**Countertop CO2 glass chiller**

**Who and why**
- Busy bars want a frosted glass on demand, without a freezer full of glasses.
- The bartender holds a glass upside down on the unit and presses. Cold CO2 frosts it from inside, and light shows the fog.

**Use**
- Rims of 50 to 100 mm.
- Frosted within 5 s, using at most 40 g of CO2.
- Starts at 15 N or less, wherever the rim presses.
- Gas stops within 1 s of letting go, and within 8 s even if the unit stays pressed.
- Survives someone leaning on it: 200 N centrally, 100 N at the edge of the glass support.

**Place**
- At most 300 mm wide, 225 mm deep and 90 mm high; under 5 kg.
- Wet counter, no drain. Meltwater is wiped out daily and must not reach the electrics.
- Parts that need washing come off without tools, with the gas path left shut.
- Technicians reach the electrics without opening a gas joint.
- Food-contact materials wherever gas or meltwater passes.

**Connections**
- Liquid CO2 from a dip-tube cylinder: 57 bar at 20 °C, more when warm. Everything that holds it is rated for 120 bar.
- The 3 m supply line ends in a male G1/4 fitting. It needs a port to ISO 1179-1 with 12 mm of full thread and a Ø21.6 mm face.
- Mains adapter: 14 V DC, 5.5 x 2.1 mm plug.
- 500 glasses of 5 s each between charges, away from a socket.

**Business**
- 2,000 a year.
- Premium trade equipment: looks, hygiene and reliability come before cost, but tooling must suit the volume.
- We are a catering-equipment maker with sheet-metal, welding, machining and finishing shops. Outside suppliers offer castings, mouldings, rubber, springs, coatings, electronics and catalogue components.

**Design reasoning**

**Where the valve goes**

The gas must stop within a second of release, and that decides the layout. A valve at the cylinder leaves the 3 m supply line to empty through the nozzle. At a 3 mm bore that is 21 cm³, or 16 g of liquid, about 3 s of hiss at 5 g/s. So the valve goes inside the unit.

Standing it under the nozzle gives the shortest path, but a suitable solenoid valve is 73 mm long. With the floor at 5.5 mm and a 34 mm deep tray, that makes 113 mm against 90 allowed. I lay it on its side behind and to the right of the nozzle, and the battery flat on the left. The sides splay from 226 mm at the top to 270 mm at the bottom, which makes room for the battery's fixings.

A valve worked directly by the hand would need no electricity. But a 0.8 mm seat at 120 bar holds with 6 N, a large share of the 15 N, and nothing would end the shot if the unit stuck. A normally closed solenoid valve, started by a switch, solves both.

**A nozzle that moves with the glass**

The glass rests on a six-petalled grid, the rosette, 119 mm across, so a 100 mm rim has metal under it and the gas escapes through the petals. The nozzle could stand still while the grid slides round it, but then the sliding sleeve has a wet gap inside as well as outside. I let grid, nozzle and a hollow stem move together, which leaves one sliding joint to seal.

The stem then needs a moving feed. A fixed pipe in a sliding seal is out: even a 3 mm spigot is pushed with 85 N at 120 bar. A loop of 1/16 in PEEK tube follows the 3 mm stroke instead. Its 1.0 mm bore and 0.3 mm wall give a hoop stress at the bore of 12 x (0.8² + 0.5²) / (0.8² - 0.5²) = 27 MPa.

Two PTFE-lined bearings, 27.5 mm over their ends, carry the stem in an acetal guide. The spring gives 7.4 N at rest and 9.8 N pressed. At rest it lifts about 3 N of moving weight and overcomes 2 N of wiper drag. A level glass needs at most 9.8 - 3 + 2 + 1.5 for the switch, about 10 N.

Off centre, the bearings drag. With a friction coefficient of 0.08 and a push 56.5 mm out, they take 2 x 0.08 x 56.5 / 27.5 = 0.33 of the push. It doesn't lock, but a spring of 1 mm wire, with 11.9 N where the switch trips, up to 2 mm down, would take (11.9 - 3 + 2 + 1.5) / 0.67, nearly 19 N. A longer span would help, but the block on the stem's foot already comes down to 1.3 mm above the floor. So the return spring is wound softer, from 0.9 mm wire: with 9 N at that point, (9 - 3 + 2 + 1.5) / 0.65 gives 14.6 N even at the petal's outer edge, 59.5 mm out. The friction is a guess, and only 9 - 3 - 2 = 4 N remains to lift a heavy glass left standing, so push and return both have to be tested.

Both ends of the stroke have hard stops. Upward, the block on the stem's foot meets the guide. Downward, the bush under the rosette lands on the guide's neck, and a leaning hand's force goes through the guide into bridge and tray, and so to the base. The block's tongue runs in a slot of the bridge, so the stem can't twist the feed tube. The tongue meets the microswitch after 1 mm and uses 2 of the switch's 3 mm. Slots set the switch's height by 1 mm each way.

**Cold only outside the jet**

Liquid CO2 turns to snow where its pressure collapses, so the jet must be the narrowest place. It is 0.45 mm, after a 0.8 mm seat and a 1.0 mm tube, with a 40 micron filter at the inlet. I estimate 4.1 to 5.6 g/s at 20 °C, still to be tested. The jet stays locked in the stem; the visible nozzle is only a cap nut, so removing it opens no gas joint. Face O-rings in pockets seal jet and stem block, which seat metal to metal. At 120 bar the jet's Ø7 mm seal pocket puts up to 462 N on its M5 shank, or 46 MPa at the thread relief.

Liquid shut in between cylinder and valve can warm up, so a 120 bar relief valve sits in the valve's second inlet port. Tube and unions are bought at 200 bar.

**Keeping meltwater on top**

Tray, top and sides are one pressing in 1.52 mm stainless 304. A welded-in tray would leave about 0.6 m of seam to grind on every unit, in the place that must stay clean. At 2,000 a year and a premium price, I accept the press tools. They ask for 12° walls, radii of 14 mm at the tray's corners, 10 at its foot and 6.5 at its lip, and holes pierced after drawing. In 2.28 mm sheet, housing and base together would gain about 1 kg and pass the 5 kg limit.

The floor falls 7° towards a round seat. Under it a 2 mm silicone gasket surrounds all seven holes and grips the three LEDs. The heads of the guide's threaded inserts stop the squeeze at 0.4 mm. Above, a white ring nut pushes onto an O-ring, and the bush's skirt overlaps its boss. A wiper O-ring seals the stem.

**Power for an evening**

One shot takes 16 W x 5 s = 80 J. A 12 V, 2.3 Ah battery holds 27.6 Wh; counting on half of it gives about 620 shots. Sealed lead-acid suits standing on charge from the 14 V adapter. Lithium would be lighter, but brings cell monitoring for mass I don't need to save. Slots in the rear wall ventilate the battery.

The microswitch feeds coil, lamps and a timer. The timer's transistor is in series with the switch, so either one shuts the valve. It ends the shot after 1.1 x 51 kΩ x 100 µF = 5.6 s. This circuit isn't in the model yet; the control board is drawn bare.

**Making and assembling it**

Base, bridge, bracket, straps and lugs are laser-cut and folded stainless, with clinched studs and nuts where the sheet is too thin to tap. The rosette is laser-cut from 4.76 mm plate and polished. Nozzle, jet, bush, stem and inlet connector are turned from bar; the stem block is milled. Guide and ring nut are machined acetal, since 2,000 a year gives little return on moulds for their close bores. Valves, tube, unions, bearings, switches, battery and fasteners are bought.

The base first gets its studs, rocker, charging socket and battery stops, then valve and inlet. The head is built separately: lower bearing, spring, stem and block. The upper bearing follows over the stem, so the wiper never crosses its edge. Then come lamp board, bridge and switch. With the head bolted down, the feed tube, control board, battery and wiring go in, and the gas path is leak-tested. The housing drops over everything and takes three screws from above and four from below. Ring nut, bush, rosette and nozzle go on last, by hand.

**Against the brief**

- Size: met, 270 x 203.5 x 80 mm of the 300 x 225 x 90 allowed, including the inlet, which stands 3.5 mm behind the housing.
- Mass: met, about 4.5 kg against 5.
- Rims of 50 to 100 mm: met, between the 34 mm hub and the petals' 119 mm.
- Light on the fog: to be tested. The LEDs stand 20.5 mm out, inside even the smallest rim.
- Frost within 5 s: to be tested.
- CO2 per glass: to be tested. With the timing capacitor 20% high, 6.7 s x 5.6 g/s = 38 g at 20 °C. A warmer cylinder gives more, so the timing resistor must be chosen for the warmest.
- Push of 15 N: met for a level glass at 10 N; to be tested off centre. With the guessed friction, a tilted pint takes about 13 N, a petal's outer edge 14.6 N.
- Stop on release: to be tested. The passages after the valve hold under 1 cm³. But the spring has only 4 N to lift a glass, so one over about 400 g, left standing, may hold the switch down until the timer ends the shot. For such glasses the wiper must drag less, which eases the push too.
- Stop within 8 s: to be tested. The calculation gives 5.6 s nominal and 6.7 s with that capacitor.
- Leaning: to be tested. By calculation the rosette's spokes reach about 155 MPa in bending with 100 N at one petal's edge; 200 N on the guide's neck is 1.7 MPa.
- 120 bar: to be proof-tested. Pressure alone leaves tube and jet far below yield, at 27 and 46 MPa. But the tube's 15 mm bends strain it by 0.8 / 15 = 5%, about PEEK's yield: they must be heat-formed or widened. Its fatigue and the jet's preload have to be worked out.
- Supply line and adapter: met, with 15.5 mm of G1/4 thread, a Ø21.6 mm face and a 5.5 x 2.1 mm socket.
- 500 glasses: to be tested, also on aged batteries. The calculation gives 620 with a new one.
- Washing without tools: met for taking the parts off, missed for keeping the gas shut. The bare stem still fires if pressed, so the rocker must be switched off first. A warning etched into the housing beside the tray says so: "Switch off at the back before removing parts". The miss stays open: a second switch must cut the coil when the bush is off, and isn't in the model yet.
- Water kept from the electrics, and dishwasher life: to be tested.
- Food-contact materials: chosen for it; certificates to be collected. The exception is the sulphurised 303 of nozzle, bush, stem, stem block and inlet connector: it pits easily, so it must be certified or changed to 316L.
- Electrics reached with the gas path shut: met for battery, fuse, control board and microswitch, through seven screws; to be tested for the lamp board. A closed ring would come out only once the stem block is off, so the board is a fork, closed 1 mm beyond the tongue's end. Its slot passes the block with (14 - 12.7) / 2 = 0.65 mm on either side. But the bridge has to come off first, with the head lifted on its feed tube. There is no battery door, so a battery change is a technician's job.
- Cost: not costed; whether the press tools suit 2,000 a year needs a toolmaker's quote. Housing and base are too large to tumble, so their edges are deburred by hand.

**Still to do**

Besides the tests and changes above, three trials hold up the release:

1. Let bar staff strip the unit for washing, with the cylinder shut, and see whether they heed the warning.
2. Order sample springs, measure the push at a petal's outer edge and see whether they lift a heavy glass.
3. Take out the lamp board with the feed tube still connected.

design.py (build123d, millimetres) builds the pieces and their assembly, and ends with product, the parts list, where each made piece names the folder of its shop programs. Part 1 of 2:

FILE: design.py
"""Countertop CO2 glass chiller: a glass pressed on the rosette trips a switch, and a solenoid valve sends liquid CO2 to the nozzle."""
from math import atan, cos, degrees, hypot, radians, sin, tan

from build123d import *


# Sheet
T, THICK_T = 1.52, 2.28  # 16 and 13 gauge
BEND_R, CORNER_R = T, 3
M2_CLEAR, M3_CLEAR, M4_CLEAR, M5_CLEAR = 2.4, 3.4, 5, 5.5  # the M4 holes take up the scatter of the folds

# Housing
WIDTH, DEPTH, HEIGHT = 270, 200, 80
TOP_WIDTH, EDGE_R = 226, 3.5
FOOT_H = 4
SPLAY = degrees(atan((WIDTH - TOP_WIDTH) / 2 / (HEIGHT - FOOT_H)))
TRAY, TRAY_DRAFT, TRAY_CORNER_R, TRAY_LIP_R, TRAY_FOOT_R = 148, 12, 14, 6.5, 10
FLOOR_FALL, CREASE_R, SEAT_D, SEAT_SLOPE = 7, 15, 70, 40
SEAT_Z, APEX_Z = 46, 44.5  # the facets would meet at APEX_Z
RETURN = 8  # the flange that laps over the base's walls
NECK_HOLE, LAMP_HOLE, TRAY_SCREW_HOLE = 23, 6, 3.6
LED_D, LED_CIRCLE_R, LED_ANGLE = 5, 20.5, 90
LED_H, LED_RISE = 8.6, 1.5  # its tip stands so far above the seat

# Rosette
PETALS, PETAL_AT, PETAL_R, RIB, HUB_R = 6, 38, 15.5, 6, 17.2
FLANK_R, FLANK_ANGLE, ROOT_R, CUSP_R, ROSETTE_EDGE = 60, 14, 3, 1, 0.5
ROSETTE_T, ROSETTE_HOLE = 4.76, 16.3  # 3/16 in, for 100 N on one petal

# Nozzle and orifice
NOZZLE_D, TIP_D, TIP_HOLE, INSERT_D = 21.7, 11.5, 4.5, 4.2
NOZZLE_LAND, NOZZLE_BORE_L, NOZZLE_THREAD_L = 4, 9.7, 8.2
INSERT_AF, INSERT_HEAD_D, INSERT_HEAD_H, INSERT_H = 7.94, 8.6, 3, 5.3  # 5/16 in hexagon
INSERT_SHANK_L, INSERT_RELIEF_D, INSERT_RELIEF_W = 5.5, 3.9, 1.6  # M5
ORIFICE_D, INSERT_BORE, INSERT_BORE_L = 0.45, 1.6, 9.5

# Ring nut and bush
NUT_D, NUT_EDGE, WINDOW_D = 64, 0.5, 5.2
NUT_H, BOSS_D, BOSS_H, NUT_BORE, KEY_D, KEY_H = 4, 26, 11, 22.2, 6, 2
STROKE, BUSH_D, BUSH_T, BUSH_AF, SKIRT_D, SKIRT_H = 3, 33, 2.5, 11.2, 28, 5
ARBOR_D, ARBOR_H = 16, 5.1  # the rosette turns on it

# Guide, bearings and gasket
PITCH, M5, M5_PITCH, BREAK, LEAD_IN = 1, 5, 0.8, 0.3, 0.7  # pitch of M8 x 1 and M10 x 1
GASKET_T, GASKET_SQUEEZE, GASKET_D, GASKET_LOBE_D, GASKET_GRIP_D, GASKET_EYE = 2, 0.4, 32, 12, 4.4, 6.2
FLANGE_D, FLANGE_H, NECK_D, NECK_H, SPIGOT_D, SPIGOT_H = 56, 9, 22, 15, 18, 5
UPPER_D, LOWER_D, BEARING_WALL, BEARING_L, BEARING_GRIP, RUNNING_FIT = 14, 10, 1, 6, 0.05, 0.08
UPPER_SEAT, LOWER_SEAT = [d + 2 * BEARING_WALL for d in (UPPER_D, LOWER_D)]
GUIDE_BORE, GUIDE_EYE, GUIDE_FLOOR = 14.2, 10.6, 1.5
RING_CORD, RING_GLAND, GROOVE_W, WIPER_D, WIPER_AT, NECK_SEAL_D, NECK_SEAL_AT = 1.5, 1.3, 2, 11.5, 1.5, 19.5, 5
WIPER_GROOVE_D, NECK_GROOVE_D = GUIDE_BORE - 2 * RING_GLAND, NUT_BORE - 2 * RING_GLAND
WIPER_LEAD_L = BREAK / tan(radians(20))  # ISO 3601-2 lead-in at the mouth of the wiper's bore
LED_POCKET, SCREW_CIRCLE_R, SCREW_ANGLE, PILOT_D = 6, 23, 60, 2.3
POST_D, POST_L, POST_HOLE_L, POST_HEAD_D, POST_HEAD_H = 4, 5.7, 6.2, 6, GASKET_T - GASKET_SQUEEZE  # the tray seats on the inserts' heads

# Stem, spring and stem block
STEM_BORE, FOOT_THREAD, END_D, END_L, TIP_THREAD, TIP_THREAD_L, STEM_AF, HEX_H = 3, 8, 6.7, 3.2, 10, 6, 11, 5.5
RELIEF, SHANK_GAP = 0.8, 0.4  # a groove behind each thread; the foot seats before the shank does
FOOT_SEAL_D, FOOT_CORD, SEAL_H, SEAL_POCKET_D = 3, 1.5, 1.2, 6
TIP_SEAL_D, TIP_CORD, TIP_POCKET_H, TIP_POCKET_D, TIP_TAP_L, TIP_DRILL_L = 5, 1, 0.75, 7, 7.8, 9.2
SPRING_D, SPRING_WIRE, SPRING_COILS, SPRING_FREE, SPRING_L = 13, 0.9, 4, 20.3, 11.2  # 9 N where the switch trips
BLOCK_W, BLOCK_H, BLOCK_BACK, BLOCK_FRONT, TONGUE_L, TONGUE_H = 12.7, 19.05, 16, 7, 31, 3
SOCKET_L, SOCKET_THREAD_L = 11.2, 9.6
PORT_THREAD_L, PORT_L, PORT_DROP, GALLERY_D = 6.5, 8, 14.4, 2.2
RISER_L = PORT_DROP + GALLERY_D / 2

# Heights above the counter
DECK_Z = FOOT_H + T
GUIDE_Z = SEAT_Z - T - POST_HEAD_H
BLOCK_Z = GUIDE_Z - FLANGE_H - SPIGOT_H
SPRING_Z = BLOCK_Z + GUIDE_FLOOR + BEARING_L
STEM_Z = BLOCK_Z - SOCKET_L
BUSH_Z = GUIDE_Z + NECK_H + STROKE
ROSETTE_Z = BUSH_Z + BUSH_T
NOZZLE_Z = ROSETTE_Z + ARBOR_H
NOZZLE_H = HEIGHT - NOZZLE_Z
INSERT_Z = BUSH_Z + HEX_H + GROOVE_W + TIP_THREAD_L
PORT_Z = BLOCK_Z - PORT_DROP
LED_Z = SEAT_Z + LED_RISE - LED_H

# Stations along the stem, from its foot
STEM_SHANK = SOCKET_L + SHANK_GAP
STEM_COLLAR = SPRING_Z + SPRING_L - STEM_Z
STEM_WIPER = STEM_COLLAR + WIPER_AT
STEM_SHOULDER = BUSH_Z - STEM_Z
STEM_NECK = STEM_SHOULDER + HEX_H
STEM_L = INSERT_Z - STEM_Z
STEM_GROOVES = [(FOOT_THREAD - 2 * RELIEF, STEM_SHANK - GROOVE_W), (WIPER_GROOVE_D, STEM_WIPER), (TIP_THREAD - 2 * RELIEF, STEM_NECK)]

# The guide's bores as (diameter, depth)
GUIDE_L = NECK_H + FLANGE_H + SPIGOT_H
GUIDE_BORES = [(UPPER_SEAT, BEARING_L), (GUIDE_BORE, GUIDE_L - GUIDE_FLOOR - BEARING_L), (LOWER_SEAT, GUIDE_L - GUIDE_FLOOR), (GUIDE_EYE, GUIDE_L)]

# Boards
BOARD_T, BOARD_HOLE, SPACER_H, STANDOFF_H = 1.6, 3.2, 3, 8
LAMP_D, LAMP_EYE, LAMP_TAB_W, LAMP_TAB_L, LEAD_PITCH, LEAD_HOLE = 56, 18.6, 20, 40, 2.54, 0.9
LAMP_PADS = [(2.4, -35.5), (-2.4, -35.5)]
LAMP_SLOT, LAMP_SLOT_END, LAMP_EAR_W, LAMP_EAR_L = BLOCK_W + 1.3, TONGUE_L + 1, 28, TONGUE_L + 6  # the slot passes the stem block
LAMP_Z = GUIDE_Z - FLANGE_H - BOARD_T
CONTROL_X, CONTROL_Y, CONTROL_W, CONTROL_D, CONTROL_HOLES = 78, -50, 72, 56, (63, 47)
PLUG_Y = 14
PLUGS = {"charger": (-31, 2.5), "battery": (-22, 3.96), "rocker": (-12.5, 3.96), "valve": (1, 2.5), "lamps": (15, 2.5), "grid": (24, 2.5)}  # pin 1, pitch
CONTROL_Z = FOOT_H + STANDOFF_H

# Bridge and microswitch
BRIDGE_SPAN, BRIDGE_W, BRIDGE_H = 50, 66, LAMP_Z - SPACER_H - DECK_Z
BRIDGE_SLOT, BRIDGE_GAP, GAP_END = BLOCK_W + 0.4, SPIGOT_D + 0.4, BRIDGE_SPAN / 2 - T - BEND_R
TOE, STUD_OUT, BRIDGE_STUD_Y = 16, 9.5, 24
SWITCH_L, SWITCH_W, SWITCH_H, SWITCH_HOLES, SWITCH_HOLE_DROP = 20, 6.4, 10, 9.5, 6.5
SWITCH_SLOT_L = M2_CLEAR + 2  # sets the trip point by 1 each way
SWITCH_SCREW, SWITCH_PITCH, NUT_PLATE_L, NUT_PLATE_W = 2, 0.4, 18, 7
BUTTON_D, BUTTON_H, BUTTON_GAP, BUTTON_TRAVEL, PIN_L, PIN_DROPS = 2.6, 3.5, 1, 3, 3.5, (2, 5.5)
SWITCH_X, SWITCH_Z = (BRIDGE_SPAN + SWITCH_W) / 2, BLOCK_Z - TONGUE_H - BUTTON_GAP - BUTTON_H
SLOT_END_H = BLOCK_Z - TONGUE_H - STROKE - 0.5 - DECK_Z  # with the bush off, it stops the tongue 0.5 before the switch bottoms

# Valve, its bracket and the feed line
G8_D, G8_PITCH, G4_D, G4_PITCH = 9.73, 0.907, 13.16, 1.337  # ISO 228 G1/8 and G1/4
VALVE_X, VALVE_Y, VALVE_Z = 40, 61.5, 28.5
VALVE_D, COIL_D, VALVE_BODY_L, COIL_L, VALVE_L, VALVE_FLAT = 41.1, 42.7, 29, 39, 73.1, 18
VALVE_PORT_AT, VALVE_PORT_L, VALVE_SCREW_R, VALVE_SEAT_D, VALVE_SEAT_AT, VALVE_LIFT = 8.6, 8, 15.7, 0.8, 14, 1
BRACKET_W, BRACKET_H, BRACKET_EYE, BRACKET_STUD_Y = 36, 42, 18, 11
INLET_AF, INLET_L, INLET_NOSE, INLET_BORE, INLET_CHAMFER = 22.22, 22, 9, 3, 30  # 7/8 in hexagon
INLET_SOCKET_D, INLET_SOCKET_L, INLET_THREAD_L, INLET_FACE_D = 11.8, 17.6, 15.5, 21.6  # ISO 1179-1 port G1/4: 12 of full thread
INLET_RELIEF_D, INLET_RELIEF_W, FILTER_D, FILTER_H = 8.2, 2, 8, 2
WASHER_D, WASHER_BORE, WASHER_T, WASHER_LIP_D, WASHER_LIP_T = 15.9, 10.4, 2, 8.3, 0.3  # self-centring bonded seal G1/8
TUBE_D, TUBE_WALL, TUBE_R, TUBE_X, TUBE_IN = 1.6, 0.3, 15, -49, 8  # 1/16 in
VALVE_UNION_L, STEM_UNION_L = 22, 16
TUBE_LONG = VALVE_X - VALVE_UNION_L + TUBE_IN - TUBE_X
TUBE_SHORT = -BLOCK_BACK - STEM_UNION_L + TUBE_IN - TUBE_X
TUBE_SPAN, TUBE_TILT = hypot(VALVE_Y, VALVE_Z - PORT_Z), degrees(atan((VALVE_Z - PORT_Z) / VALVE_Y))

# Battery, straps and fuse
BATTERY_X, BATTERY_W, BATTERY_L, BATTERY_H, BLADE_L, POLE_YS = -82.5, 61, 178, 35, 6, (-58, -44)
STRAP_Y, STRAP_W, PAD_L, PAD_T, PAD_SQUEEZE, STOP_T, STOP_Z = 78, 20, 52, 6, 2, 6, 20
STRAP_SPAN, STRAP_H = BATTERY_W + 1.5 + 2 * T, BATTERY_H + PAD_T - PAD_SQUEEZE + T
FUSE_X, FUSE_Y, FUSE_L, FUSE_W, FUSE_H, FUSE_EAR = -4, POLE_YS[0], 24, 12, 28, 13

# Base and lugs
BASE_W, BASE_D, WALL_H = 263, DEPTH - 2 * T - 1.4, 72.5
WALL_CORNERS = [(BASE_W / 2, T + BEND_R), (BASE_W / 2 - (WALL_H - T - BEND_R) * tan(radians(SPLAY)), WALL_H)]
VENT_X, VENT_Z, VENT_L, VENT_W, VENT_STEP = -75, 58, 40, 3, 6  # over the battery
STUD_HOLE, STANDOFF_HOLE, CLINCH_HOLE, LUG_HOLE = 4, 4.2, 5.4, 5.5
INLET_X, ROCKER_X, JACK_X, PANEL_Z = VALVE_X + VALVE_PORT_AT, 8, -20, 41
INLET_HOLE = 27.5  # the inlet's hexagon stands 5.7 out of the wall, for a second spanner
ROCKER_HOLE, JACK_HOLE, ROCKER_L, JACK_L = (19.2, 12.9), 8.2, 17, 13
LUG_X, LUG_Y, LUG_W, LUG_TOE, LUG_H = 121.8, 52, 24, 7, 13
FOOT_D, FOOT_GRID = 20, (240, 152)

# Middle lines of the folded pieces
LUG_HEEL = WIDTH / 2 - 1.5 * T / cos(radians(SPLAY)) - 1.5 * T * tan(radians(SPLAY)) - LUG_X  # the lug's leg lies on the splayed side
LUG_LINE = [(-LUG_TOE, T / 2), (LUG_HEEL, T / 2), (LUG_HEEL - LUG_H * tan(radians(SPLAY)), T / 2 + LUG_H)]
BASE_LINE = [((T - BASE_D) / 2, WALL_H), ((T - BASE_D) / 2, T / 2), ((BASE_D - T) / 2, T / 2), ((BASE_D - T) / 2, WALL_H)]
BRACKET_LINE = [(-THICK_T - TOE, THICK_T / 2), (-THICK_T / 2, THICK_T / 2), (-THICK_T / 2, BRACKET_H)]


def hat_line(span, height):
    half = [((span - T) / 2, height - T / 2), ((span - T) / 2, T / 2), (span / 2 + TOE, T / 2)]
    return [(-x, z) for x, z in reversed(half)] + half


def grid(x_step, y_step, x=0, y=0):
    return [(x + i * x_step / 2, y + j * y_step / 2) for i in (-1, 1) for j in (-1, 1)]


def ring(radius, start, count=3):
    return [(radius * cos(radians(a)), radius * sin(radians(a))) for a in range(start, start + 360, 360 // count)]


LEDS, TRAY_SCREWS = ring(LED_CIRCLE_R, LED_ANGLE), ring(LED_CIRCLE_R, -LED_ANGLE)
GUIDE_SCREWS = ring(SCREW_CIRCLE_R, SCREW_ANGLE, 2) + ring(SCREW_CIRCLE_R, -SCREW_ANGLE, 2)
VALVE_SCREWS, SWITCH_SCREWS = ring(VALVE_SCREW_R, 45, 2), ring(SWITCH_HOLES / 2, 0, 2)
TRAY_HOLES = [([(0, 0)], NECK_HOLE), (LEDS, LAMP_HOLE), (TRAY_SCREWS, TRAY_SCREW_HOLE)]
BRIDGE_STUDS = grid(BRIDGE_SPAN + 2 * STUD_OUT, 2 * BRIDGE_STUD_Y)
BRACKET_STUDS = [(VALVE_X - THICK_T - STUD_OUT, VALVE_Y + y) for y in (-BRACKET_STUD_Y, BRACKET_STUD_Y)]
STRAP_STUDS = grid(STRAP_SPAN + 2 * STUD_OUT, 2 * STRAP_Y, BATTERY_X)
STUDS = BRIDGE_STUDS + BRACKET_STUDS + STRAP_STUDS + [(FUSE_X, FUSE_Y - FUSE_EAR)]
STANDOFFS, LUGS = grid(*CONTROL_HOLES, CONTROL_X, CONTROL_Y), grid(2 * LUG_X, 2 * LUG_Y)
PINS = {name: [(x, PLUG_Y), (x + pitch, PLUG_Y)] for name, (x, pitch) in PLUGS.items()}

UP, DOWN = (Align.CENTER, Align.CENTER, Align.MIN), (Align.CENTER, Align.CENTER, Align.MAX)


def folded(line, width, plane=Plane.XZ, t=T):
    """A strip of sheet bent along its middle line, with an inside radius of one thickness."""
    with BuildPart() as strip:
        with BuildSketch(plane):
            with BuildLine():
                FilletPolyline(*line, radius=1.5 * t)
            trace(line_width=t)
        extrude(amount=width / 2, both=True)
        tips = [e for e in strip.edges().filter_by(GeomType.LINE) if abs(e.length - t) < 0.01]
        fillet([e for e in tips if min((plane.to_local_coords(e.center()) - end).length for end in (line[0], line[-1])) < width / 2 + 0.001], CORNER_R)
    return strip.part


def point_height(diameter):
    """Height of a 140 degree drill point."""
    return diameter / 2 * tan(radians(20))


def tray_form(inset):
    """The tray's hollow as a solid: its wet face at inset 0, its underside at inset T."""
    fall, apex = tan(radians(FLOOR_FALL)), APEX_Z - inset / cos(radians(FLOOR_FALL))
    with BuildPart() as facets:  # the floor falls toward the seat from four sides
        for half in (SEAT_D / 3, 3 * TRAY):
            with BuildSketch(Plane.XY.offset(apex + half * fall)):
                Rectangle(2 * half, 2 * half)
        loft(ruled=True)
        fillet(facets.edges().group_by(Axis.Z)[1], CREASE_R + inset)
    with BuildPart() as tray:
        with BuildSketch(Plane.XY.offset(HEIGHT)):
            mouth = TRAY + 2 * inset / cos(radians(TRAY_DRAFT))
            Rectangle(mouth, mouth)
        extrude(amount=apex - HEIGHT, taper=TRAY_DRAFT)
        fillet(tray.edges().group_by(Axis.Z)[1], TRAY_CORNER_R + inset)
        add(facets, mode=Mode.INTERSECT)
        fillet(tray.edges().filter_by_position(Axis.Z, apex + 0.4 * TRAY * fall, apex + TRAY / 2 * fall), TRAY_FOOT_R + inset)
        with BuildSketch(Plane.XZ) as seat:
            rim, low = SEAT_D / 2 + inset * tan(radians(SEAT_SLOPE / 2)), SEAT_Z - inset
            Polygon((0, low), (rim, low), (rim + TRAY_FOOT_R / tan(radians(SEAT_SLOPE)), low + TRAY_FOOT_R), (0, low + TRAY_FOOT_R), align=None)
            fillet(seat.vertices().group_by(Axis.Y)[0].sort_by(Axis.X)[-1], EDGE_R - T + inset)
        revolve()
        fillet(tray.edges(Select.NEW), EDGE_R - inset)
    return tray.part


def housing_form(inset):
    """The housing as a solid: its outer face at inset 0, its inner face at inset T."""
    with BuildPart() as form:
        with BuildSketch(Plane.XZ), Locations((0, FOOT_H)):
            Trapezoid(WIDTH - 2 * inset / cos(radians(SPLAY)), HEIGHT - inset - FOOT_H, 90 - SPLAY, align=(Align.CENTER, Align.MIN))
        extrude(amount=DEPTH / 2 - inset, both=True)
        fillet(form.edges().filter_by_position(Axis.Z, DECK_Z, HEIGHT), EDGE_R - inset)
        add(tray_form(inset), mode=Mode.SUBTRACT)
        fillet(form.faces().sort_by(Axis.Z)[-1].inner_wires()[0].edges(), TRAY_LIP_R - inset)
    return form.part


def wall_outline():
    """The opening that the housing leaves at front and back, inside its narrow flange."""
    with BuildSketch() as outline:
        with Locations((0, FOOT_H)):
            Trapezoid(WIDTH - 2 * RETURN / cos(radians(SPLAY)), HEIGHT - FOOT_H - RETURN, 90 - SPLAY, align=(Align.CENTER, Align.MIN))
        fillet(outline.vertices().group_by(Axis.Y)[-1], CORNER_R)
    return outline.sketch


def make_housing():
    """Top, drip tray and both sides in one pressing."""
    with BuildPart() as housing:
        add(housing_form(0))
        add(housing_form(T), mode=Mode.SUBTRACT)
        for places, d in TRAY_HOLES:
            with Locations(places):
                Hole(d / 2)
        with BuildSketch(Plane.XZ.offset(DEPTH / 2), Plane.XZ.offset(-DEPTH / 2)):
            add(wall_outline())
        extrude(amount=2 * T, both=True, mode=Mode.SUBTRACT)
    return housing.part


def make_rosette():
    """Lies on the bush, free to turn on its arbor; polishing rounds its upper edges."""
    flank = radians(FLANK_ANGLE)
    with BuildSketch() as opening:  # a round end, two curved flanks and the hub
        with BuildLine():
            end = CenterArc((PETAL_AT, 0), PETAL_R, 0, 90 + FLANK_ANGLE)
            side = JernArc(end @ 1, (-cos(flank), -sin(flank)), FLANK_R, 25)
            Line(side @ 1, ((side @ 1).X, 0))
            mirror(about=Plane.XZ)
        make_face()
        Circle(HUB_R, mode=Mode.SUBTRACT)
        fillet([v for v in opening.vertices() if v.X < HUB_R - 0.1], ROOT_R)
    with BuildPart() as rosette:
        with BuildSketch() as plan:
            Circle(PETAL_AT)
            with PolarLocations(PETAL_AT, PETALS, LED_ANGLE):
                Circle(PETAL_R + RIB)
            fillet([v for v in plan.vertices() if hypot(v.X, v.Y) < PETAL_AT + PETAL_R], CUSP_R)
            with PolarLocations(0, PETALS, LED_ANGLE):
                add(opening.sketch, mode=Mode.SUBTRACT)
            Circle(ROSETTE_HOLE / 2, mode=Mode.SUBTRACT)
        extrude(amount=ROSETTE_T)
        fillet(rosette.faces().sort_by(Axis.Z)[-1].edges(), ROSETTE_EDGE)
    return rosette.part

def make_nozzle():
    """A cap nut that holds no pressure: finger-tight on the bush's arbor, it keeps the rosette on."""
    with BuildPart() as nozzle:
        with BuildSketch(Plane.XZ):
            Polygon((0, 0), (NOZZLE_D / 2, 0), (NOZZLE_D / 2, NOZZLE_LAND), (TIP_D / 2, NOZZLE_H), (0, NOZZLE_H), align=None)
        revolve()
        chamfer(nozzle.faces().sort_by(Axis.Z)[0].edges(), BREAK)
        Cylinder(TIP_THREAD / 2, NOZZLE_THREAD_L, align=UP, mode=Mode.SUBTRACT)
        Cylinder((TIP_THREAD - PITCH) / 2, NOZZLE_BORE_L, align=UP, mode=Mode.SUBTRACT)
        Hole(TIP_HOLE / 2)
    return nozzle.part

def make_orifice():
    """A jet for about 5 g/s of liquid CO2 at 57 bar. Locked in the stem's tip, it stays there when the nozzle is off."""
    with BuildPart() as insert:
        with BuildSketch():
            RegularPolygon(INSERT_AF / 2, 6, major_radius=False)
            Circle(INSERT_HEAD_D / 2, mode=Mode.INTERSECT)
        extrude(amount=INSERT_HEAD_H)
        Cylinder(INSERT_D / 2, INSERT_H, align=UP)
        chamfer(insert.faces().sort_by(Axis.Z)[-1].edges(), BREAK)
        Cylinder(INSERT_RELIEF_D / 2, INSERT_RELIEF_W, align=DOWN)
        with Locations((0, 0, -INSERT_SHANK_L)):
            Cylinder(M5 / 2, INSERT_SHANK_L - INSERT_RELIEF_W, align=UP)
            chamfer(insert.faces().sort_by(Axis.Z)[0].edges(), LEAD_IN)
            Cylinder(INSERT_BORE / 2, INSERT_BORE_L, align=UP, mode=Mode.SUBTRACT)
        with Locations((0, 0, INSERT_BORE_L - INSERT_SHANK_L)):
            Cone(INSERT_BORE / 2, 0, point_height(INSERT_BORE), align=UP, mode=Mode.SUBTRACT)
        Hole(ORIFICE_D / 2)
    return insert.part


def make_bush():
    """Keyed on the stem's hexagon, it keeps a glass's twist off the nozzle; the skirt sheds meltwater. Upside down, it keeps the nozzle off its thread."""
    with BuildPart() as bush:
        with Locations((0, 0, -SKIRT_H)):
            Cylinder(BUSH_D / 2, SKIRT_H + BUSH_T, align=UP)
        Cylinder(ARBOR_D / 2, BUSH_T + ARBOR_H, align=UP)
        chamfer([*bush.edges().filter_by(GeomType.CIRCLE).group_by(SortBy.RADIUS)[-1], *bush.faces().sort_by(Axis.Z)[-1].edges()], BREAK)
        Cylinder(SKIRT_D / 2, SKIRT_H, align=DOWN, mode=Mode.SUBTRACT)
        with BuildSketch():
            RegularPolygon(BUSH_AF / 2, 6, major_radius=False)
        extrude(amount=BUSH_T + ARBOR_H, mode=Mode.SUBTRACT)
    return bush.part


def make_ring_nut():
    """Pushes onto the neck's O-ring and pulls off for washing. Its pockets take the tray screws' heads, which set its windows over the LEDs."""
    with BuildPart() as nut:
        Cylinder(NUT_D / 2, NUT_H, align=UP)
        chamfer(nut.faces().sort_by(Axis.Z)[-1].edges(), NUT_EDGE)
        Cylinder(BOSS_D / 2, BOSS_H, align=UP)
        chamfer(nut.faces().sort_by(Axis.Z)[-1].edges(), NUT_EDGE)
        Hole(NUT_BORE / 2)
        chamfer(nut.faces().sort_by(Axis.Z)[0].inner_wires()[0].edges(), LEAD_IN)
        with Locations(TRAY_SCREWS):
            Cylinder(KEY_D / 2, KEY_H, align=UP, mode=Mode.SUBTRACT)
        with Locations(LEDS):
            Hole(WINDOW_D / 2)
    return nut.part


def make_guide():
    """Carries both bearings, with wiper and spring between them; its two ends stop the stroke."""
    with BuildPart() as guide:
        Cylinder(FLANGE_D / 2, FLANGE_H, align=DOWN)
        chamfer(guide.edges().filter_by(GeomType.CIRCLE), BREAK)
        Cylinder(SPIGOT_D / 2, FLANGE_H + SPIGOT_H, align=DOWN)
        Cylinder(NECK_D / 2, NECK_H, align=UP)
        chamfer(guide.faces().sort_by(Axis.Z)[-1].edges(), LEAD_IN)
        with BuildSketch(Plane.XZ), Locations((NECK_GROOVE_D / 2, NECK_SEAL_AT)):
            Rectangle(RING_CORD, GROOVE_W, align=Align.MIN)
        revolve(mode=Mode.SUBTRACT)
        with Locations((0, 0, NECK_H)):
            for d, depth in GUIDE_BORES:
                Cylinder(d / 2, depth, align=DOWN, mode=Mode.SUBTRACT)
        with Locations((0, 0, NECK_H - BEARING_L)):
            Cone(GUIDE_BORE / 2, GUIDE_BORE / 2 + BREAK, WIPER_LEAD_L, align=DOWN, mode=Mode.SUBTRACT)
        chamfer(guide.faces().sort_by(Axis.Z)[-1].inner_wires()[0].edges(), BREAK)
        with Locations(LEDS):
            Hole(LED_POCKET / 2)
        with Locations(GUIDE_SCREWS):
            Hole(PILOT_D / 2)
        with Locations(TRAY_SCREWS):
            Cylinder(POST_D / 2, POST_HOLE_L, align=DOWN, mode=Mode.SUBTRACT)
    return guide.part


def make_gasket():
    """Seals round every hole of the tray, and grips the LEDs."""
    with BuildPart() as gasket:
        with BuildSketch() as plan:
            Circle(GASKET_D / 2)
            with Locations(LEDS + TRAY_SCREWS):
                Circle(GASKET_LOBE_D / 2)
            fillet([v for v in plan.vertices() if hypot(v.X, v.Y) < GASKET_D / 2 + 0.1 and abs(v.Y) > 0.1], GASKET_T)
            for places, d in (([(0, 0)], NECK_HOLE), (LEDS, GASKET_GRIP_D), (TRAY_SCREWS, GASKET_EYE)):
                with Locations(places):
                    Circle(d / 2, mode=Mode.SUBTRACT)
        extrude(amount=GASKET_T)
    return gasket.part


def stem_outline():
    """The stem's outside as (diameter, height) corners, without grooves and flats: from the foot to the shoulder, and on to the tip."""
    shank, collar, corners = LOWER_D - RUNNING_FIT, UPPER_D - RUNNING_FIT, STEM_AF / cos(radians(30)) - BREAK
    return ([(END_D, 0), (END_D, END_L), (FOOT_THREAD, END_L + LEAD_IN), (FOOT_THREAD, STEM_SHANK), (shank - 2 * BREAK, STEM_SHANK), (shank, STEM_SHANK + BREAK),
             (shank, STEM_COLLAR), (collar - 2 * BREAK, STEM_COLLAR), (collar, STEM_COLLAR + BREAK)],
            [(collar, STEM_SHOULDER - BREAK), (collar - 2 * BREAK, STEM_SHOULDER), (corners, STEM_SHOULDER), (corners, STEM_NECK),
             (TIP_THREAD, STEM_NECK), (TIP_THREAD, STEM_L - LEAD_IN), (TIP_THREAD - 2 * LEAD_IN, STEM_L)])


def make_stem():
    """A spanner holds its hexagon while block and jet are tightened; each O-ring has a pocket of its own."""
    foot, tip = stem_outline()
    with BuildPart() as stem:
        with BuildSketch(Plane.XZ):
            Polygon((0, 0), *[(d / 2, z) for d, z in foot + tip], (0, STEM_L), align=None)
            for d, z in STEM_GROOVES:
                with Locations((d / 2, z)):
                    Rectangle(UPPER_D, GROOVE_W, align=Align.MIN, mode=Mode.SUBTRACT)
        revolve()
        with BuildSketch(Plane.XY.offset(STEM_SHOULDER)):
            Circle(UPPER_D)
            RegularPolygon(STEM_AF / 2, 6, major_radius=False, mode=Mode.SUBTRACT)
        extrude(amount=HEX_H, mode=Mode.SUBTRACT)
        with Locations((0, 0, STEM_L)):
            for d, depth in ((TIP_POCKET_D, TIP_POCKET_H), (M5, TIP_TAP_L), (M5 - M5_PITCH, TIP_DRILL_L)):
                Cylinder(d / 2, depth, align=DOWN, mode=Mode.SUBTRACT)
        Hole(STEM_BORE / 2)
    return stem.part


def make_stem_block():
    """Leads the CO2 into the stem's foot; its tongue keeps the stem from turning and trips the switch."""
    with BuildPart() as block:
        with BuildSketch(Plane.XZ):
            Polygon((-BLOCK_BACK, 0), (-BLOCK_BACK, -BLOCK_H), (BLOCK_FRONT, -BLOCK_H), (BLOCK_FRONT, -TONGUE_H), (TONGUE_L, -TONGUE_H), (TONGUE_L, 0), align=None)
        extrude(amount=BLOCK_W / 2, both=True)
        for d, depth in ((FOOT_THREAD, SOCKET_THREAD_L), (FOOT_THREAD - PITCH, SOCKET_L), (SEAL_POCKET_D, SOCKET_L + SEAL_H), (STEM_BORE, RISER_L)):
            Cylinder(d / 2, depth, align=DOWN, mode=Mode.SUBTRACT)
        with Locations(Pos(-BLOCK_BACK, 0, -PORT_DROP) * Rot(0, 90, 0)):
            for d, depth in ((M5, PORT_THREAD_L), (M5 - M5_PITCH, PORT_L), (GALLERY_D, BLOCK_BACK)):
                Cylinder(d / 2, depth, align=UP, mode=Mode.SUBTRACT)
    return block.part


def make_spring():
    with BuildPart() as spring:
        Cylinder(SPRING_D / 2, SPRING_L, align=UP)
        Hole(SPRING_D / 2 - SPRING_WIRE)
    return spring.part


def make_feed_tube():
    """A pliant loop of polymer tube that follows the stroke."""
    with BuildPart() as tube:
        with BuildLine() as path:
            FilletPolyline((TUBE_SHORT, 0), (0, 0), (0, TUBE_SPAN), (TUBE_LONG, TUBE_SPAN), radius=TUBE_R)
        with BuildSketch(Plane.YZ.offset(TUBE_SHORT)):
            Circle(TUBE_D / 2)
            Circle(TUBE_D / 2 - TUBE_WALL, mode=Mode.SUBTRACT)
        sweep(path=path.wire())
    return tube.part


def make_inlet():
    """G1/8 into the valve, tightened by torque at any angle; G1/4 for the supply line; the filter sits at the socket's floor."""
    with BuildPart() as inlet:
        with BuildSketch():
            RegularPolygon(INLET_AF / 2, 6, major_radius=False)
        extrude(amount=INLET_L)
        with BuildSketch(Plane.XZ):
            face, run = INLET_FACE_D / 2, 2.5
            rise = run * tan(radians(INLET_CHAMFER))
            Polygon((0, 0), (face, 0), (face + run, rise), (face + run, INLET_L - rise), (face, INLET_L), (0, INLET_L), align=None)
        revolve(mode=Mode.INTERSECT)
        Cylinder(INLET_RELIEF_D / 2, INLET_RELIEF_W, align=DOWN)
        with Locations((0, 0, -INLET_RELIEF_W)):
            Cylinder(G8_D / 2, INLET_NOSE - INLET_RELIEF_W, align=DOWN)
        chamfer(inlet.faces().sort_by(Axis.Z)[0].edges(), LEAD_IN)
        with Locations((0, 0, INLET_L)):
            for d, depth in ((G4_D, INLET_THREAD_L), (INLET_SOCKET_D, INLET_SOCKET_L), (FILTER_D, INLET_SOCKET_L + FILTER_H)):
                Cylinder(d / 2, depth, align=DOWN, mode=Mode.SUBTRACT)
        Hole(INLET_BORE / 2)
    return inlet.part


def wall_openings():
    """What the rear wall has for inlet, socket, rocker and the battery's air, at their heights above the counter."""
    with BuildSketch() as openings:
        for x, z, d in ((INLET_X, VALVE_Z, INLET_HOLE), (JACK_X, PANEL_Z, JACK_HOLE)):
            with Locations((x, z)):
                Circle(d / 2)
        with Locations((ROCKER_X, PANEL_Z)):
            Rectangle(*ROCKER_HOLE)
        with Locations((VENT_X, VENT_Z)), GridLocations(0, VENT_STEP, 1, 3):
            SlotOverall(VENT_L, VENT_W)
    return openings.sketch


def make_base():
    """Floor, front and rear wall in one; the walls stand behind the housing's flanges, and the gaps at the sides let out water and leaked CO2."""
    with BuildPart() as base:
        add(folded(BASE_LINE, BASE_W, Plane.YZ))
        with BuildSketch(Plane.XZ) as wall:
            half = [(BASE_W / 2, 0), *WALL_CORNERS]
            Polygon(*half, *[(-x, z) for x, z in reversed(half)], align=None)
            fillet(wall.vertices().group_by(Axis.Y)[-1], CORNER_R)
        extrude(amount=DEPTH, both=True, mode=Mode.INTERSECT)
        for places, d in ((STUDS, STUD_HOLE), (STANDOFFS, STANDOFF_HOLE), (LUGS, LUG_HOLE)):
            with Locations(places):
                Hole(d / 2)
        with BuildSketch(Plane.XZ.offset(-BASE_D / 2)), Locations((0, -FOOT_H)):
            add(wall_openings())
        extrude(amount=T, mode=Mode.SUBTRACT)
    return base.part


def make_bridge():
    """Only the tongue is guided, in the slot of the right leg, which it never leaves; the block passes the wide gap."""
    with BuildPart() as bridge:
        add(folded(hat_line(BRIDGE_SPAN, BRIDGE_H), BRIDGE_W))
        with Locations((GAP_END, 0)):
            Box(2 * BRIDGE_SPAN, BRIDGE_GAP, BRIDGE_H, align=(Align.MAX, Align.CENTER, Align.MIN), mode=Mode.SUBTRACT)
        with Locations((0, 0, SLOT_END_H)):
            Box(BRIDGE_SPAN, BRIDGE_SLOT, BRIDGE_H, align=UP, mode=Mode.SUBTRACT)
        for places, d in ((BRIDGE_STUDS, M4_CLEAR), (GUIDE_SCREWS, M3_CLEAR)):
            with Locations(places):
                Hole(d / 2)
        with BuildSketch(Plane.YZ.offset(BRIDGE_SPAN / 2)), Locations((0, SWITCH_Z - SWITCH_HOLE_DROP - DECK_Z)), GridLocations(SWITCH_HOLES, 0, 2, 1):
            SlotOverall(SWITCH_SLOT_L, M2_CLEAR, rotation=90)
        extrude(amount=-T, mode=Mode.SUBTRACT)
    return bridge.part


def make_nut_plate():
    """Lies behind the bridge's slots, so that one key sets the switch."""
    with BuildPart() as plate:
        with BuildSketch():
            RectangleRounded(NUT_PLATE_L, NUT_PLATE_W, CORNER_R)
        extrude(amount=THICK_T)
        with Locations(SWITCH_SCREWS):
            Hole(SWITCH_SCREW / 2)
    return plate.part


def make_valve_bracket():
    with BuildPart() as bracket:
        add(folded(BRACKET_LINE, BRACKET_W, t=THICK_T))
        with Locations((-THICK_T - STUD_OUT, 0)), GridLocations(0, 2 * BRACKET_STUD_Y, 1, 2):
            Hole(M4_CLEAR / 2)
        with BuildSketch(Plane.YZ), Locations((0, VALVE_Z - DECK_Z)):
            Circle(BRACKET_EYE / 2)
            with Locations(VALVE_SCREWS):
                Circle(M5_CLEAR / 2)
        extrude(amount=-THICK_T, mode=Mode.SUBTRACT)
    return bracket.part


def make_strap():
    with BuildPart() as strap:
        add(folded(hat_line(STRAP_SPAN, STRAP_H), STRAP_W))
        with GridLocations(STRAP_SPAN + 2 * STUD_OUT, 0, 2, 1):
            Hole(M4_CLEAR / 2)
    return strap.part


def make_pad():
    with BuildPart() as pad:
        with BuildSketch():
            RectangleRounded(PAD_L, STRAP_W, CORNER_R)
        extrude(amount=PAD_T)
    return pad.part


def make_lug():
    with BuildPart() as lug:
        add(folded(LUG_LINE, LUG_W))
        Cylinder(CLINCH_HOLE / 2, T, align=UP, mode=Mode.SUBTRACT)
    return lug.part


def make_lamp_board():
    """A fork, closed beyond the tongue's end: it comes off downward with the stem block and its feed tube in place."""
    with BuildPart() as board:
        with BuildSketch() as plan:
            Circle(LAMP_D / 2)
            Rectangle(LAMP_TAB_W, LAMP_TAB_L, align=(Align.CENTER, Align.MAX))
            Rectangle(LAMP_EAR_L, LAMP_EAR_W, align=(Align.MIN, Align.CENTER))
            fillet(plan.vertices().filter_by_position(Axis.Y, -LAMP_TAB_L, -LAMP_EYE), CORNER_R)
            fillet(plan.vertices().group_by(Axis.X)[-1], CORNER_R)
            Circle(LAMP_EYE / 2, mode=Mode.SUBTRACT)
            with Locations((LAMP_SLOT_END, 0)):
                RectangleRounded(2 * LAMP_D, LAMP_SLOT, 1, align=(Align.MAX, Align.CENTER), mode=Mode.SUBTRACT)
        extrude(amount=BOARD_T)
        with Locations(GUIDE_SCREWS):
            Hole(BOARD_HOLE / 2)
        with Locations(LEDS), GridLocations(LEAD_PITCH, 0, 2, 1):
            Hole(LEAD_HOLE / 2)
    return board.part


def make_control_board():
    with BuildPart() as board:
        with BuildSketch():
            RectangleRounded(CONTROL_W, CONTROL_D, CORNER_R)
        extrude(amount=BOARD_T)
        with Locations(grid(*CONTROL_HOLES)):
            Hole(BOARD_HOLE / 2)
    return board.part


# Bought parts


def stack(*steps, bore=0):
    """Round steps (diameter, from, to) along z; a negative diameter is a hexagon's width across flats."""
    with BuildPart() as part:
        for d, low, high in steps:
            with BuildSketch(Plane.XY.offset(low)):
                Circle(d / 2) if d > 0 else RegularPolygon(-d / 2, 6, major_radius=False)
            extrude(amount=high - low)
        if bore:
            Hole(bore / 2)
    return part.part

def make_valve():
    """Normally shut: two side ports over the seat, for inlet and relief valve; the end outlet under it."""
    with BuildPart() as valve:
        add(stack((VALVE_D, 0, VALVE_BODY_L), (COIL_D, VALVE_BODY_L, VALVE_BODY_L + COIL_L), (-20, VALVE_BODY_L + COIL_L, VALVE_L)))
        with Locations((-COIL_D / 2, 0, VALVE_BODY_L + COIL_L / 2)):
            Box(20, 18, 22)
        with Locations(VALVE_SCREWS):
            Cylinder(M5 / 2, 10, align=UP, mode=Mode.SUBTRACT)
        add(stack((G8_D, 0, VALVE_PORT_L), (VALVE_SEAT_D, 0, VALVE_SEAT_AT), (20, VALVE_SEAT_AT, VALVE_SEAT_AT + 3), (10.2, VALVE_SEAT_AT, VALVE_SEAT_AT + 30 + VALVE_LIFT)), mode=Mode.SUBTRACT)
        with PolarLocations(VALVE_FLAT, 2):
            Box(VALVE_D, VALVE_D, VALVE_BODY_L - 8, align=(Align.MIN, Align.CENTER, Align.MIN), mode=Mode.SUBTRACT)
            with Locations(Pos(0, 0, VALVE_PORT_AT) * Rot(0, 90, 0)):
                Cylinder(G8_D / 2, VALVE_PORT_L, align=DOWN, mode=Mode.SUBTRACT)
            with Locations((-VALVE_PORT_L - 1, 0, VALVE_PORT_AT - 2)):
                Cylinder(2, 8, align=UP, mode=Mode.SUBTRACT)
    return valve.part


def make_relief_valve():
    with BuildPart() as relief:
        add(stack((G8_D, -6.5, 0), (-14, 0, 6), (12, 6, 22)))
        add(stack((3, -6.5, 0)), mode=Mode.SUBTRACT)
    return relief.part


def make_inlet_washer():
    """Its thin centring lip springs over the connector's thread into the relief, and keeps it there."""
    with BuildPart() as washer:
        Cylinder(WASHER_D / 2, WASHER_T)
        Hole(WASHER_BORE / 2)
        Cylinder(WASHER_BORE / 2, WASHER_LIP_T)
        Hole(WASHER_LIP_D / 2)
    return washer.part


def make_bearing(bore):
    return stack((bore + 2 * BEARING_WALL + BEARING_GRIP, 0, BEARING_L), bore=bore)

def make_union(thread, thread_l, flats, length):
    """A compression union with its own face seal; the tube goes in from +z."""
    with BuildPart() as union:
        add(stack((thread, -thread_l, 0), (-flats, 0, 5), (6, 5, length - 7), (-8, length - 7, length), bore=1.2))
        with Locations((0, 0, length)):
            Cylinder(TUBE_D / 2, TUBE_IN, align=DOWN, mode=Mode.SUBTRACT)
    return union.part


def make_microswitch():
    with BuildPart() as switch:
        Box(SWITCH_W, SWITCH_L, SWITCH_H, align=DOWN)
        Cylinder(BUTTON_D / 2 + 0.05, BUTTON_H, align=DOWN, mode=Mode.SUBTRACT)
        with Locations([(0, -SWITCH_L / 2, -drop) for drop in PIN_DROPS]):
            Box(0.6, 2 * PIN_L, 2)
        with BuildSketch(Plane.YZ), Locations((0, -SWITCH_HOLE_DROP)), GridLocations(SWITCH_HOLES, 0, 2, 1):
            Circle(M2_CLEAR / 2)
        extrude(amount=SWITCH_W, both=True, mode=Mode.SUBTRACT)
    return switch.part


def make_battery():
    with BuildPart() as battery:
        Box(BATTERY_W, BATTERY_L, BATTERY_H, align=UP)
        fillet(battery.edges().filter_by(Axis.X), 2)
        with Locations([(BATTERY_W / 2, y, BATTERY_H / 2) for y in POLE_YS]):
            Box(2 * BLADE_L, 4.8, 0.8)  # 4.8 mm blade terminals
    return battery.part


def make_fuse_holder():
    with BuildPart() as holder:
        Box(FUSE_L, FUSE_W, FUSE_H, align=UP)
        fillet(holder.edges().filter_by(Axis.Z), 2)
        with BuildSketch(), Locations((0, -FUSE_EAR)):
            SlotCenterPoint((0, FUSE_EAR / 2), (0, 0), FUSE_W)
        extrude(amount=T)
        with Locations((0, -FUSE_EAR)):
            Hole(M4_CLEAR / 2)
    return holder.part


def make_led():
    with BuildPart() as led:
        add(stack((5.8, 0, 1), (LED_D, 1, LED_H)))
        fillet(led.faces().sort_by(Axis.Z)[-1].edges(), LED_D / 2 - 0.05)
        with GridLocations(LEAD_PITCH, 0, 2, 1):
            Box(0.5, 0.5, LED_Z - LAMP_Z + 1, align=DOWN)
    return led.part


def make_rocker():
    with BuildPart() as rocker:
        Box(19, 12.7, 11, align=DOWN)
        Box(21, 15, 2, align=UP)
        with BuildSketch(Plane.XZ):
            Polygon((-8.3, 2), (8.3, 2), (8.3, 5), (-8.3, 3), align=None)
        extrude(amount=5, both=True)
        with GridLocations(7, 0, 2, 1):
            Box(0.8, 4.8, ROCKER_L, align=DOWN)
    return rocker.part


def make_socket():
    with BuildPart() as socket:
        add(stack((6.5, -JACK_L, -8), (8, -8, 0), (10, 0, 2)))
        add(stack((5.7, -9, 2)), mode=Mode.SUBTRACT)
        add(stack((2, -9, 1)))
    return socket.part


def make_o_ring(bore, cord):
    with BuildPart() as o_ring:
        Torus((bore + cord) / 2, cord / 2)
    return o_ring.part


def screw(d, length, head_d, head_h):
    return stack((d, -length, 0), (head_d, 0, head_h))


def wire(colour, *stops):
    """0.33 mm2, through (point, heading) pairs."""
    return {"d": 1.4, "finish": f"{colour} plastic", "through": [["frame", *stop] for stop in stops]}


def wires(plug, *routes):
    """The red and the black wire from a plug of the control board."""
    return [wire(colour, ((CONTROL_X + x, CONTROL_Y + y, CONTROL_Z + BOARD_T), (0, 0, 1)), *route)
            for (x, y), route, colour in zip(PINS[plug], routes, ("red", "black"))]


if __name__ == "__main__":
    FLIP, TO_LEFT, TO_REAR = Rot(180, 0, 0), Rot(0, -90, 0), Rot(-90, 0, 0)
    valve_place = Pos(VALVE_X, VALVE_Y, VALVE_Z) * Plane.YZ.location
    inlet_place = Pos(INLET_X, VALVE_Y + VALVE_FLAT + WASHER_T, VALVE_Z) * TO_REAR
    lug, strap, pad, led = make_lug(), make_strap(), make_pad(), make_led()
    switch_place = Pos(BRIDGE_SPAN / 2, 0, SWITCH_Z - SWITCH_HOLE_DROP) * Plane.YZ.location
    assembly = Compound(children=[
        make_housing(),  # Housing-1
        Pos(0, 0, ROSETTE_Z) * make_rosette(),  # Rosette-1
        Pos(0, 0, NOZZLE_Z) * make_nozzle(),  # Nozzle-1
        Pos(0, 0, INSERT_Z) * make_orifice(),  # Orifice insert-1
        Pos(0, 0, BUSH_Z) * make_bush(),  # Bush-1
        Pos(0, 0, SEAT_Z) * make_ring_nut(),  # Ring nut-1
        *[Pos(x, y, LED_Z) * led for x, y in LEDS],  # LED
        Pos(0, 0, GUIDE_Z) * make_guide(),  # Guide-1
        Pos(0, 0, GUIDE_Z) * make_gasket(),  # Tray gasket-1
        *[Pos(x, y, GUIDE_Z) * stack((POST_D, -POST_L, 0), (POST_HEAD_D, 0, POST_HEAD_H), bore=3) for x, y in TRAY_SCREWS],  # Tray insert
        *[Pos(x, y, SEAT_Z) * screw(3, 8, 5.7, 1.65) for x, y in TRAY_SCREWS],  # Tray screw
        Pos(0, 0, GUIDE_Z + NECK_SEAL_AT + GROOVE_W / 2) * make_o_ring(NECK_SEAL_D, RING_CORD),  # Neck seal-1
        Pos(0, 0, GUIDE_Z + NECK_H - BEARING_L) * make_bearing(UPPER_D),  # Upper bearing-1
        Pos(0, 0, SPRING_Z - BEARING_L) * make_bearing(LOWER_D),  # Lower bearing-1
        Pos(0, 0, STEM_Z) * make_stem(),  # Stem-1
        Pos(0, 0, SPRING_Z) * make_spring(),  # Return spring-1
        Pos(0, 0, STEM_Z + STEM_WIPER + GROOVE_W / 2) * make_o_ring(WIPER_D, RING_CORD),  # Wiper-1
        Pos(0, 0, STEM_Z - SEAL_H / 2) * make_o_ring(FOOT_SEAL_D, FOOT_CORD),  # Foot seal-1
        Pos(0, 0, INSERT_Z - TIP_POCKET_H / 2) * make_o_ring(TIP_SEAL_D, TIP_CORD),  # Tip seal-1
        Pos(0, 0, BLOCK_Z) * make_stem_block(),  # Stem block-1
        Pos(-BLOCK_BACK, 0, PORT_Z) * TO_LEFT * make_union(M5, 4.5, 8, STEM_UNION_L),  # Stem union-1
        Pos(TUBE_X, 0, PORT_Z) * Rot(TUBE_TILT, 0, 0) * make_feed_tube(),  # Feed tube-1
        valve_place * FLIP * make_union(G8_D, 6.5, 14, VALVE_UNION_L),  # Valve union-1
        valve_place * make_valve(),  # Solenoid valve-1
        valve_place * Pos(0, 0, VALVE_SEAT_AT) * stack((10, 0, 30)),  # Valve plunger-1
        valve_place * Pos(-VALVE_FLAT, 0, VALVE_PORT_AT) * TO_LEFT * make_relief_valve(),  # Relief valve-1
        Pos(VALVE_X, VALVE_Y, DECK_Z) * make_valve_bracket(),  # Valve bracket-1
        *[valve_place * Pos(x, y, -THICK_T) * FLIP * screw(M5, 10, 9.5, 2.75) for x, y in VALVE_SCREWS],  # Valve screw
        inlet_place * make_inlet(),  # Inlet connector-1
        inlet_place * Pos(0, 0, INLET_L - INLET_SOCKET_L - FILTER_H) * stack((FILTER_D + 0.08, 0, FILTER_H)),  # Inlet filter-1
        inlet_place * Pos(0, 0, -WASHER_T / 2) * make_inlet_washer(),  # Inlet washer-1
        Pos(0, 0, DECK_Z) * make_bridge(),  # Bridge-1
        Pos(0, 0, LAMP_Z) * make_lamp_board(),  # Lamp board-1
        *[Pos(x, y, LAMP_Z) * stack((6, -SPACER_H, 0), bore=BOARD_HOLE) for x, y in GUIDE_SCREWS],  # Spacer
        *[Pos(x, y, DECK_Z + BRIDGE_H - T) * FLIP * screw(2.9, 13, 5.5, 2.4) for x, y in GUIDE_SCREWS],  # Guide screw
        Pos(SWITCH_X, 0, SWITCH_Z) * make_microswitch(),  # Microswitch-1
        Pos(SWITCH_X, 0, SWITCH_Z) * stack((BUTTON_D, BUTTON_TRAVEL - BUTTON_H, BUTTON_H)),  # Switch plunger-1
        *[switch_place * Pos(x, y, SWITCH_W) * screw(SWITCH_SCREW, 10, 3.8, 2) for x, y in SWITCH_SCREWS],  # Switch screw
        switch_place * Pos(0, 0, -T - THICK_T) * make_nut_plate(),  # Nut plate-1
        Pos(0, 0, FOOT_H) * make_base(),  # Base-1
        *[Pos(x, y, FOOT_H) * stack((STUD_HOLE, 0, 10)) for x, y in STUDS],  # Stud
        *[Pos(x, y, DECK_Z + (THICK_T if (x, y) in BRACKET_STUDS else T)) * stack((-7, 0, 3.2), (6.6, 3.2, 5), bore=4) for x, y in STUDS],  # Nut
        *[Pos(x, y, FOOT_H) * stack((STANDOFF_HOLE, 0, STANDOFF_H), bore=3) for x, y in STANDOFFS],  # Standoff
        Pos(CONTROL_X, CONTROL_Y, CONTROL_Z) * make_control_board(),  # Control board-1
        *[Pos(x, y, CONTROL_Z + BOARD_T) * screw(3, 6, 5.6, 2.4) for x, y in STANDOFFS],  # Board screw
        Pos(BATTERY_X, 0, DECK_Z) * make_battery(),  # Battery-1
        *[Pos(BATTERY_X, y, DECK_Z) * strap for y in (-STRAP_Y, STRAP_Y)],  # Battery strap
        *[Pos(BATTERY_X, y, DECK_Z + STRAP_H - T - PAD_T) * pad for y in (-STRAP_Y, STRAP_Y)],  # Battery pad
        *[Pos(BATTERY_X, side * (BASE_D / 2 - T), STOP_Z) * Rot(-90 * side, 0, 0) * stack((FOOT_D, -STOP_T, 0)) for side in (-1, 1)],  # Battery stop
        Pos(FUSE_X, FUSE_Y, DECK_Z) * make_fuse_holder(),  # Fuse holder-1
        Pos(ROCKER_X, BASE_D / 2, PANEL_Z) * TO_REAR * make_rocker(),  # Rocker switch-1
        Pos(JACK_X, BASE_D / 2, PANEL_Z) * TO_REAR * make_socket(),  # Charging socket-1
        Pos(JACK_X, BASE_D / 2 - T - 4, PANEL_Z) * TO_REAR * stack((-13, 0, 4), bore=8),  # Socket nut-1
        *[Pos(x, y, DECK_Z) * Rot(0, 0, 180 * (x < 0)) * lug for x, y in LUGS],  # Lug
        *[Pos(x, y, DECK_Z + T) * stack((CLINCH_HOLE, -0.9, 0), (7.9, 0, 2), bore=4) for x, y in LUGS],  # Clinch nut
        *[Pos(x, y, FOOT_H) * FLIP * screw(4, 6, 7.6, 2.2) for x, y in LUGS],  # Base screw
        *[Pos(x, y, FOOT_H) * stack((FOOT_D, -FOOT_H, 0)) for x, y in grid(*FOOT_GRID)],  # Foot
    ])

    def copies(name, count, first=1):
        return [f"{name}-{k}" for k in range(first, first + count)]

    def made(folder, material="stainless steel 304", finish="stainless steel", **more):
        return {"folder": folder, "material": material, "finish": finish, **more}

    def thread(male, d, pitch, low, high, at=(0, 0)):
        return {"male": male, "d": d, "pitch": pitch, "from": [*at, low], "to": [*at, high]}

    def put(names, way=(0, 0, 1), travel=60):
        return {"put": [names] if isinstance(names, str) else names, "from": way, "travel": travel}

    ABOVE, BELOW, LEFT, RIGHT, FRONT, REAR = (0, 0, 1), (0, 0, -1), (-1, 0, 0), (1, 0, 0), (0, -1, 0), (0, 1, 0)
    BRUSHED = "brushed stainless steel"
    STAINLESS = {"material": "stainless steel 316", "finish": "stainless steel"}
    HARDENED = {"material": "stainless steel 420", "finish": "stainless steel"}  # clinch parts must be harder than the sheet
    VALVE = {"bought": f"liquid CO2 solenoid valve, normally closed, G1/8 with a second inlet port, seat {VALVE_SEAT_D}, opens against 120 bar, 12 V 15 W", **STAINLESS}
    MICROSWITCH = {"bought": "sealed microswitch IP67, long-stroke plunger, 30 V 3 A", "material": "PBT-GF30"}
    BEARING = {"material": "PTFE", "finish": "dark grey plastic"}  # on a bronze back
    SILICONE = {"material": "silicone", "finish": "red rubber"}
    EPDM = {"material": "rubber EPDM", "finish": "black rubber"}
    plus, minus = [(BATTERY_X + BATTERY_W / 2 + BLADE_L, y, DECK_Z + BATTERY_H / 2) for y in POLE_YS]
    fuse_in, fuse_out = [(FUSE_X + x / 2, FUSE_Y, plus[2]) for x in (-FUSE_L, FUSE_L)]
    product = {
        "name": "CO2 glass chiller",
        "yearly": 2000,
        "pieces": {
            "Housing": made("housing", finish=BRUSHED),  # after brushing, the warning is etched beside the tray
            "Rosette": made("rosette", finish="polished stainless steel"),
            "Nozzle": made("nozzle", "stainless steel 303", threads=[thread(False, TIP_THREAD, PITCH, 0, NOZZLE_THREAD_L)]),
            "Orifice insert": made("orifice_insert", "stainless steel 316", threads=[thread(True, M5, M5_PITCH, -INSERT_SHANK_L, -INSERT_RELIEF_W)]),
            "Bush": made("bush", "stainless steel 303"),
            "Ring nut": made("ring_nut", "acetal (POM)", "white plastic"),
            "Guide": made("guide", "acetal (POM)", "white plastic"),
            "Tray gasket": made("tray_gasket", "silicone", "white rubber"),  # 30 Shore A
            "Stem": made("stem", "stainless steel 303", threads=[
                thread(True, FOOT_THREAD, PITCH, END_L, STEM_SHANK - GROOVE_W), thread(True, TIP_THREAD, PITCH, STEM_NECK + GROOVE_W, STEM_L),
                thread(False, M5, M5_PITCH, STEM_L - TIP_TAP_L, STEM_L - TIP_POCKET_H)]),
            "Return spring": made("return_spring"),
            "Stem block": made("stem_block", "stainless steel 303", threads=[thread(False, FOOT_THREAD, PITCH, -SOCKET_THREAD_L, 0)]),
            "Inlet connector": made("inlet_connector", "stainless steel 303", threads=[
                thread(True, G8_D, G8_PITCH, -INLET_NOSE, -INLET_RELIEF_W), thread(False, G4_D, G4_PITCH, INLET_L - INLET_THREAD_L, INLET_L)]),
            "Valve bracket": made("valve_bracket"),
            "Bridge": made("bridge"),
            "Nut plate": made("nut_plate", threads=[thread(False, SWITCH_SCREW, SWITCH_PITCH, 0, THICK_T, at) for at in SWITCH_SCREWS]),

            "Base": made("base", finish=BRUSHED),
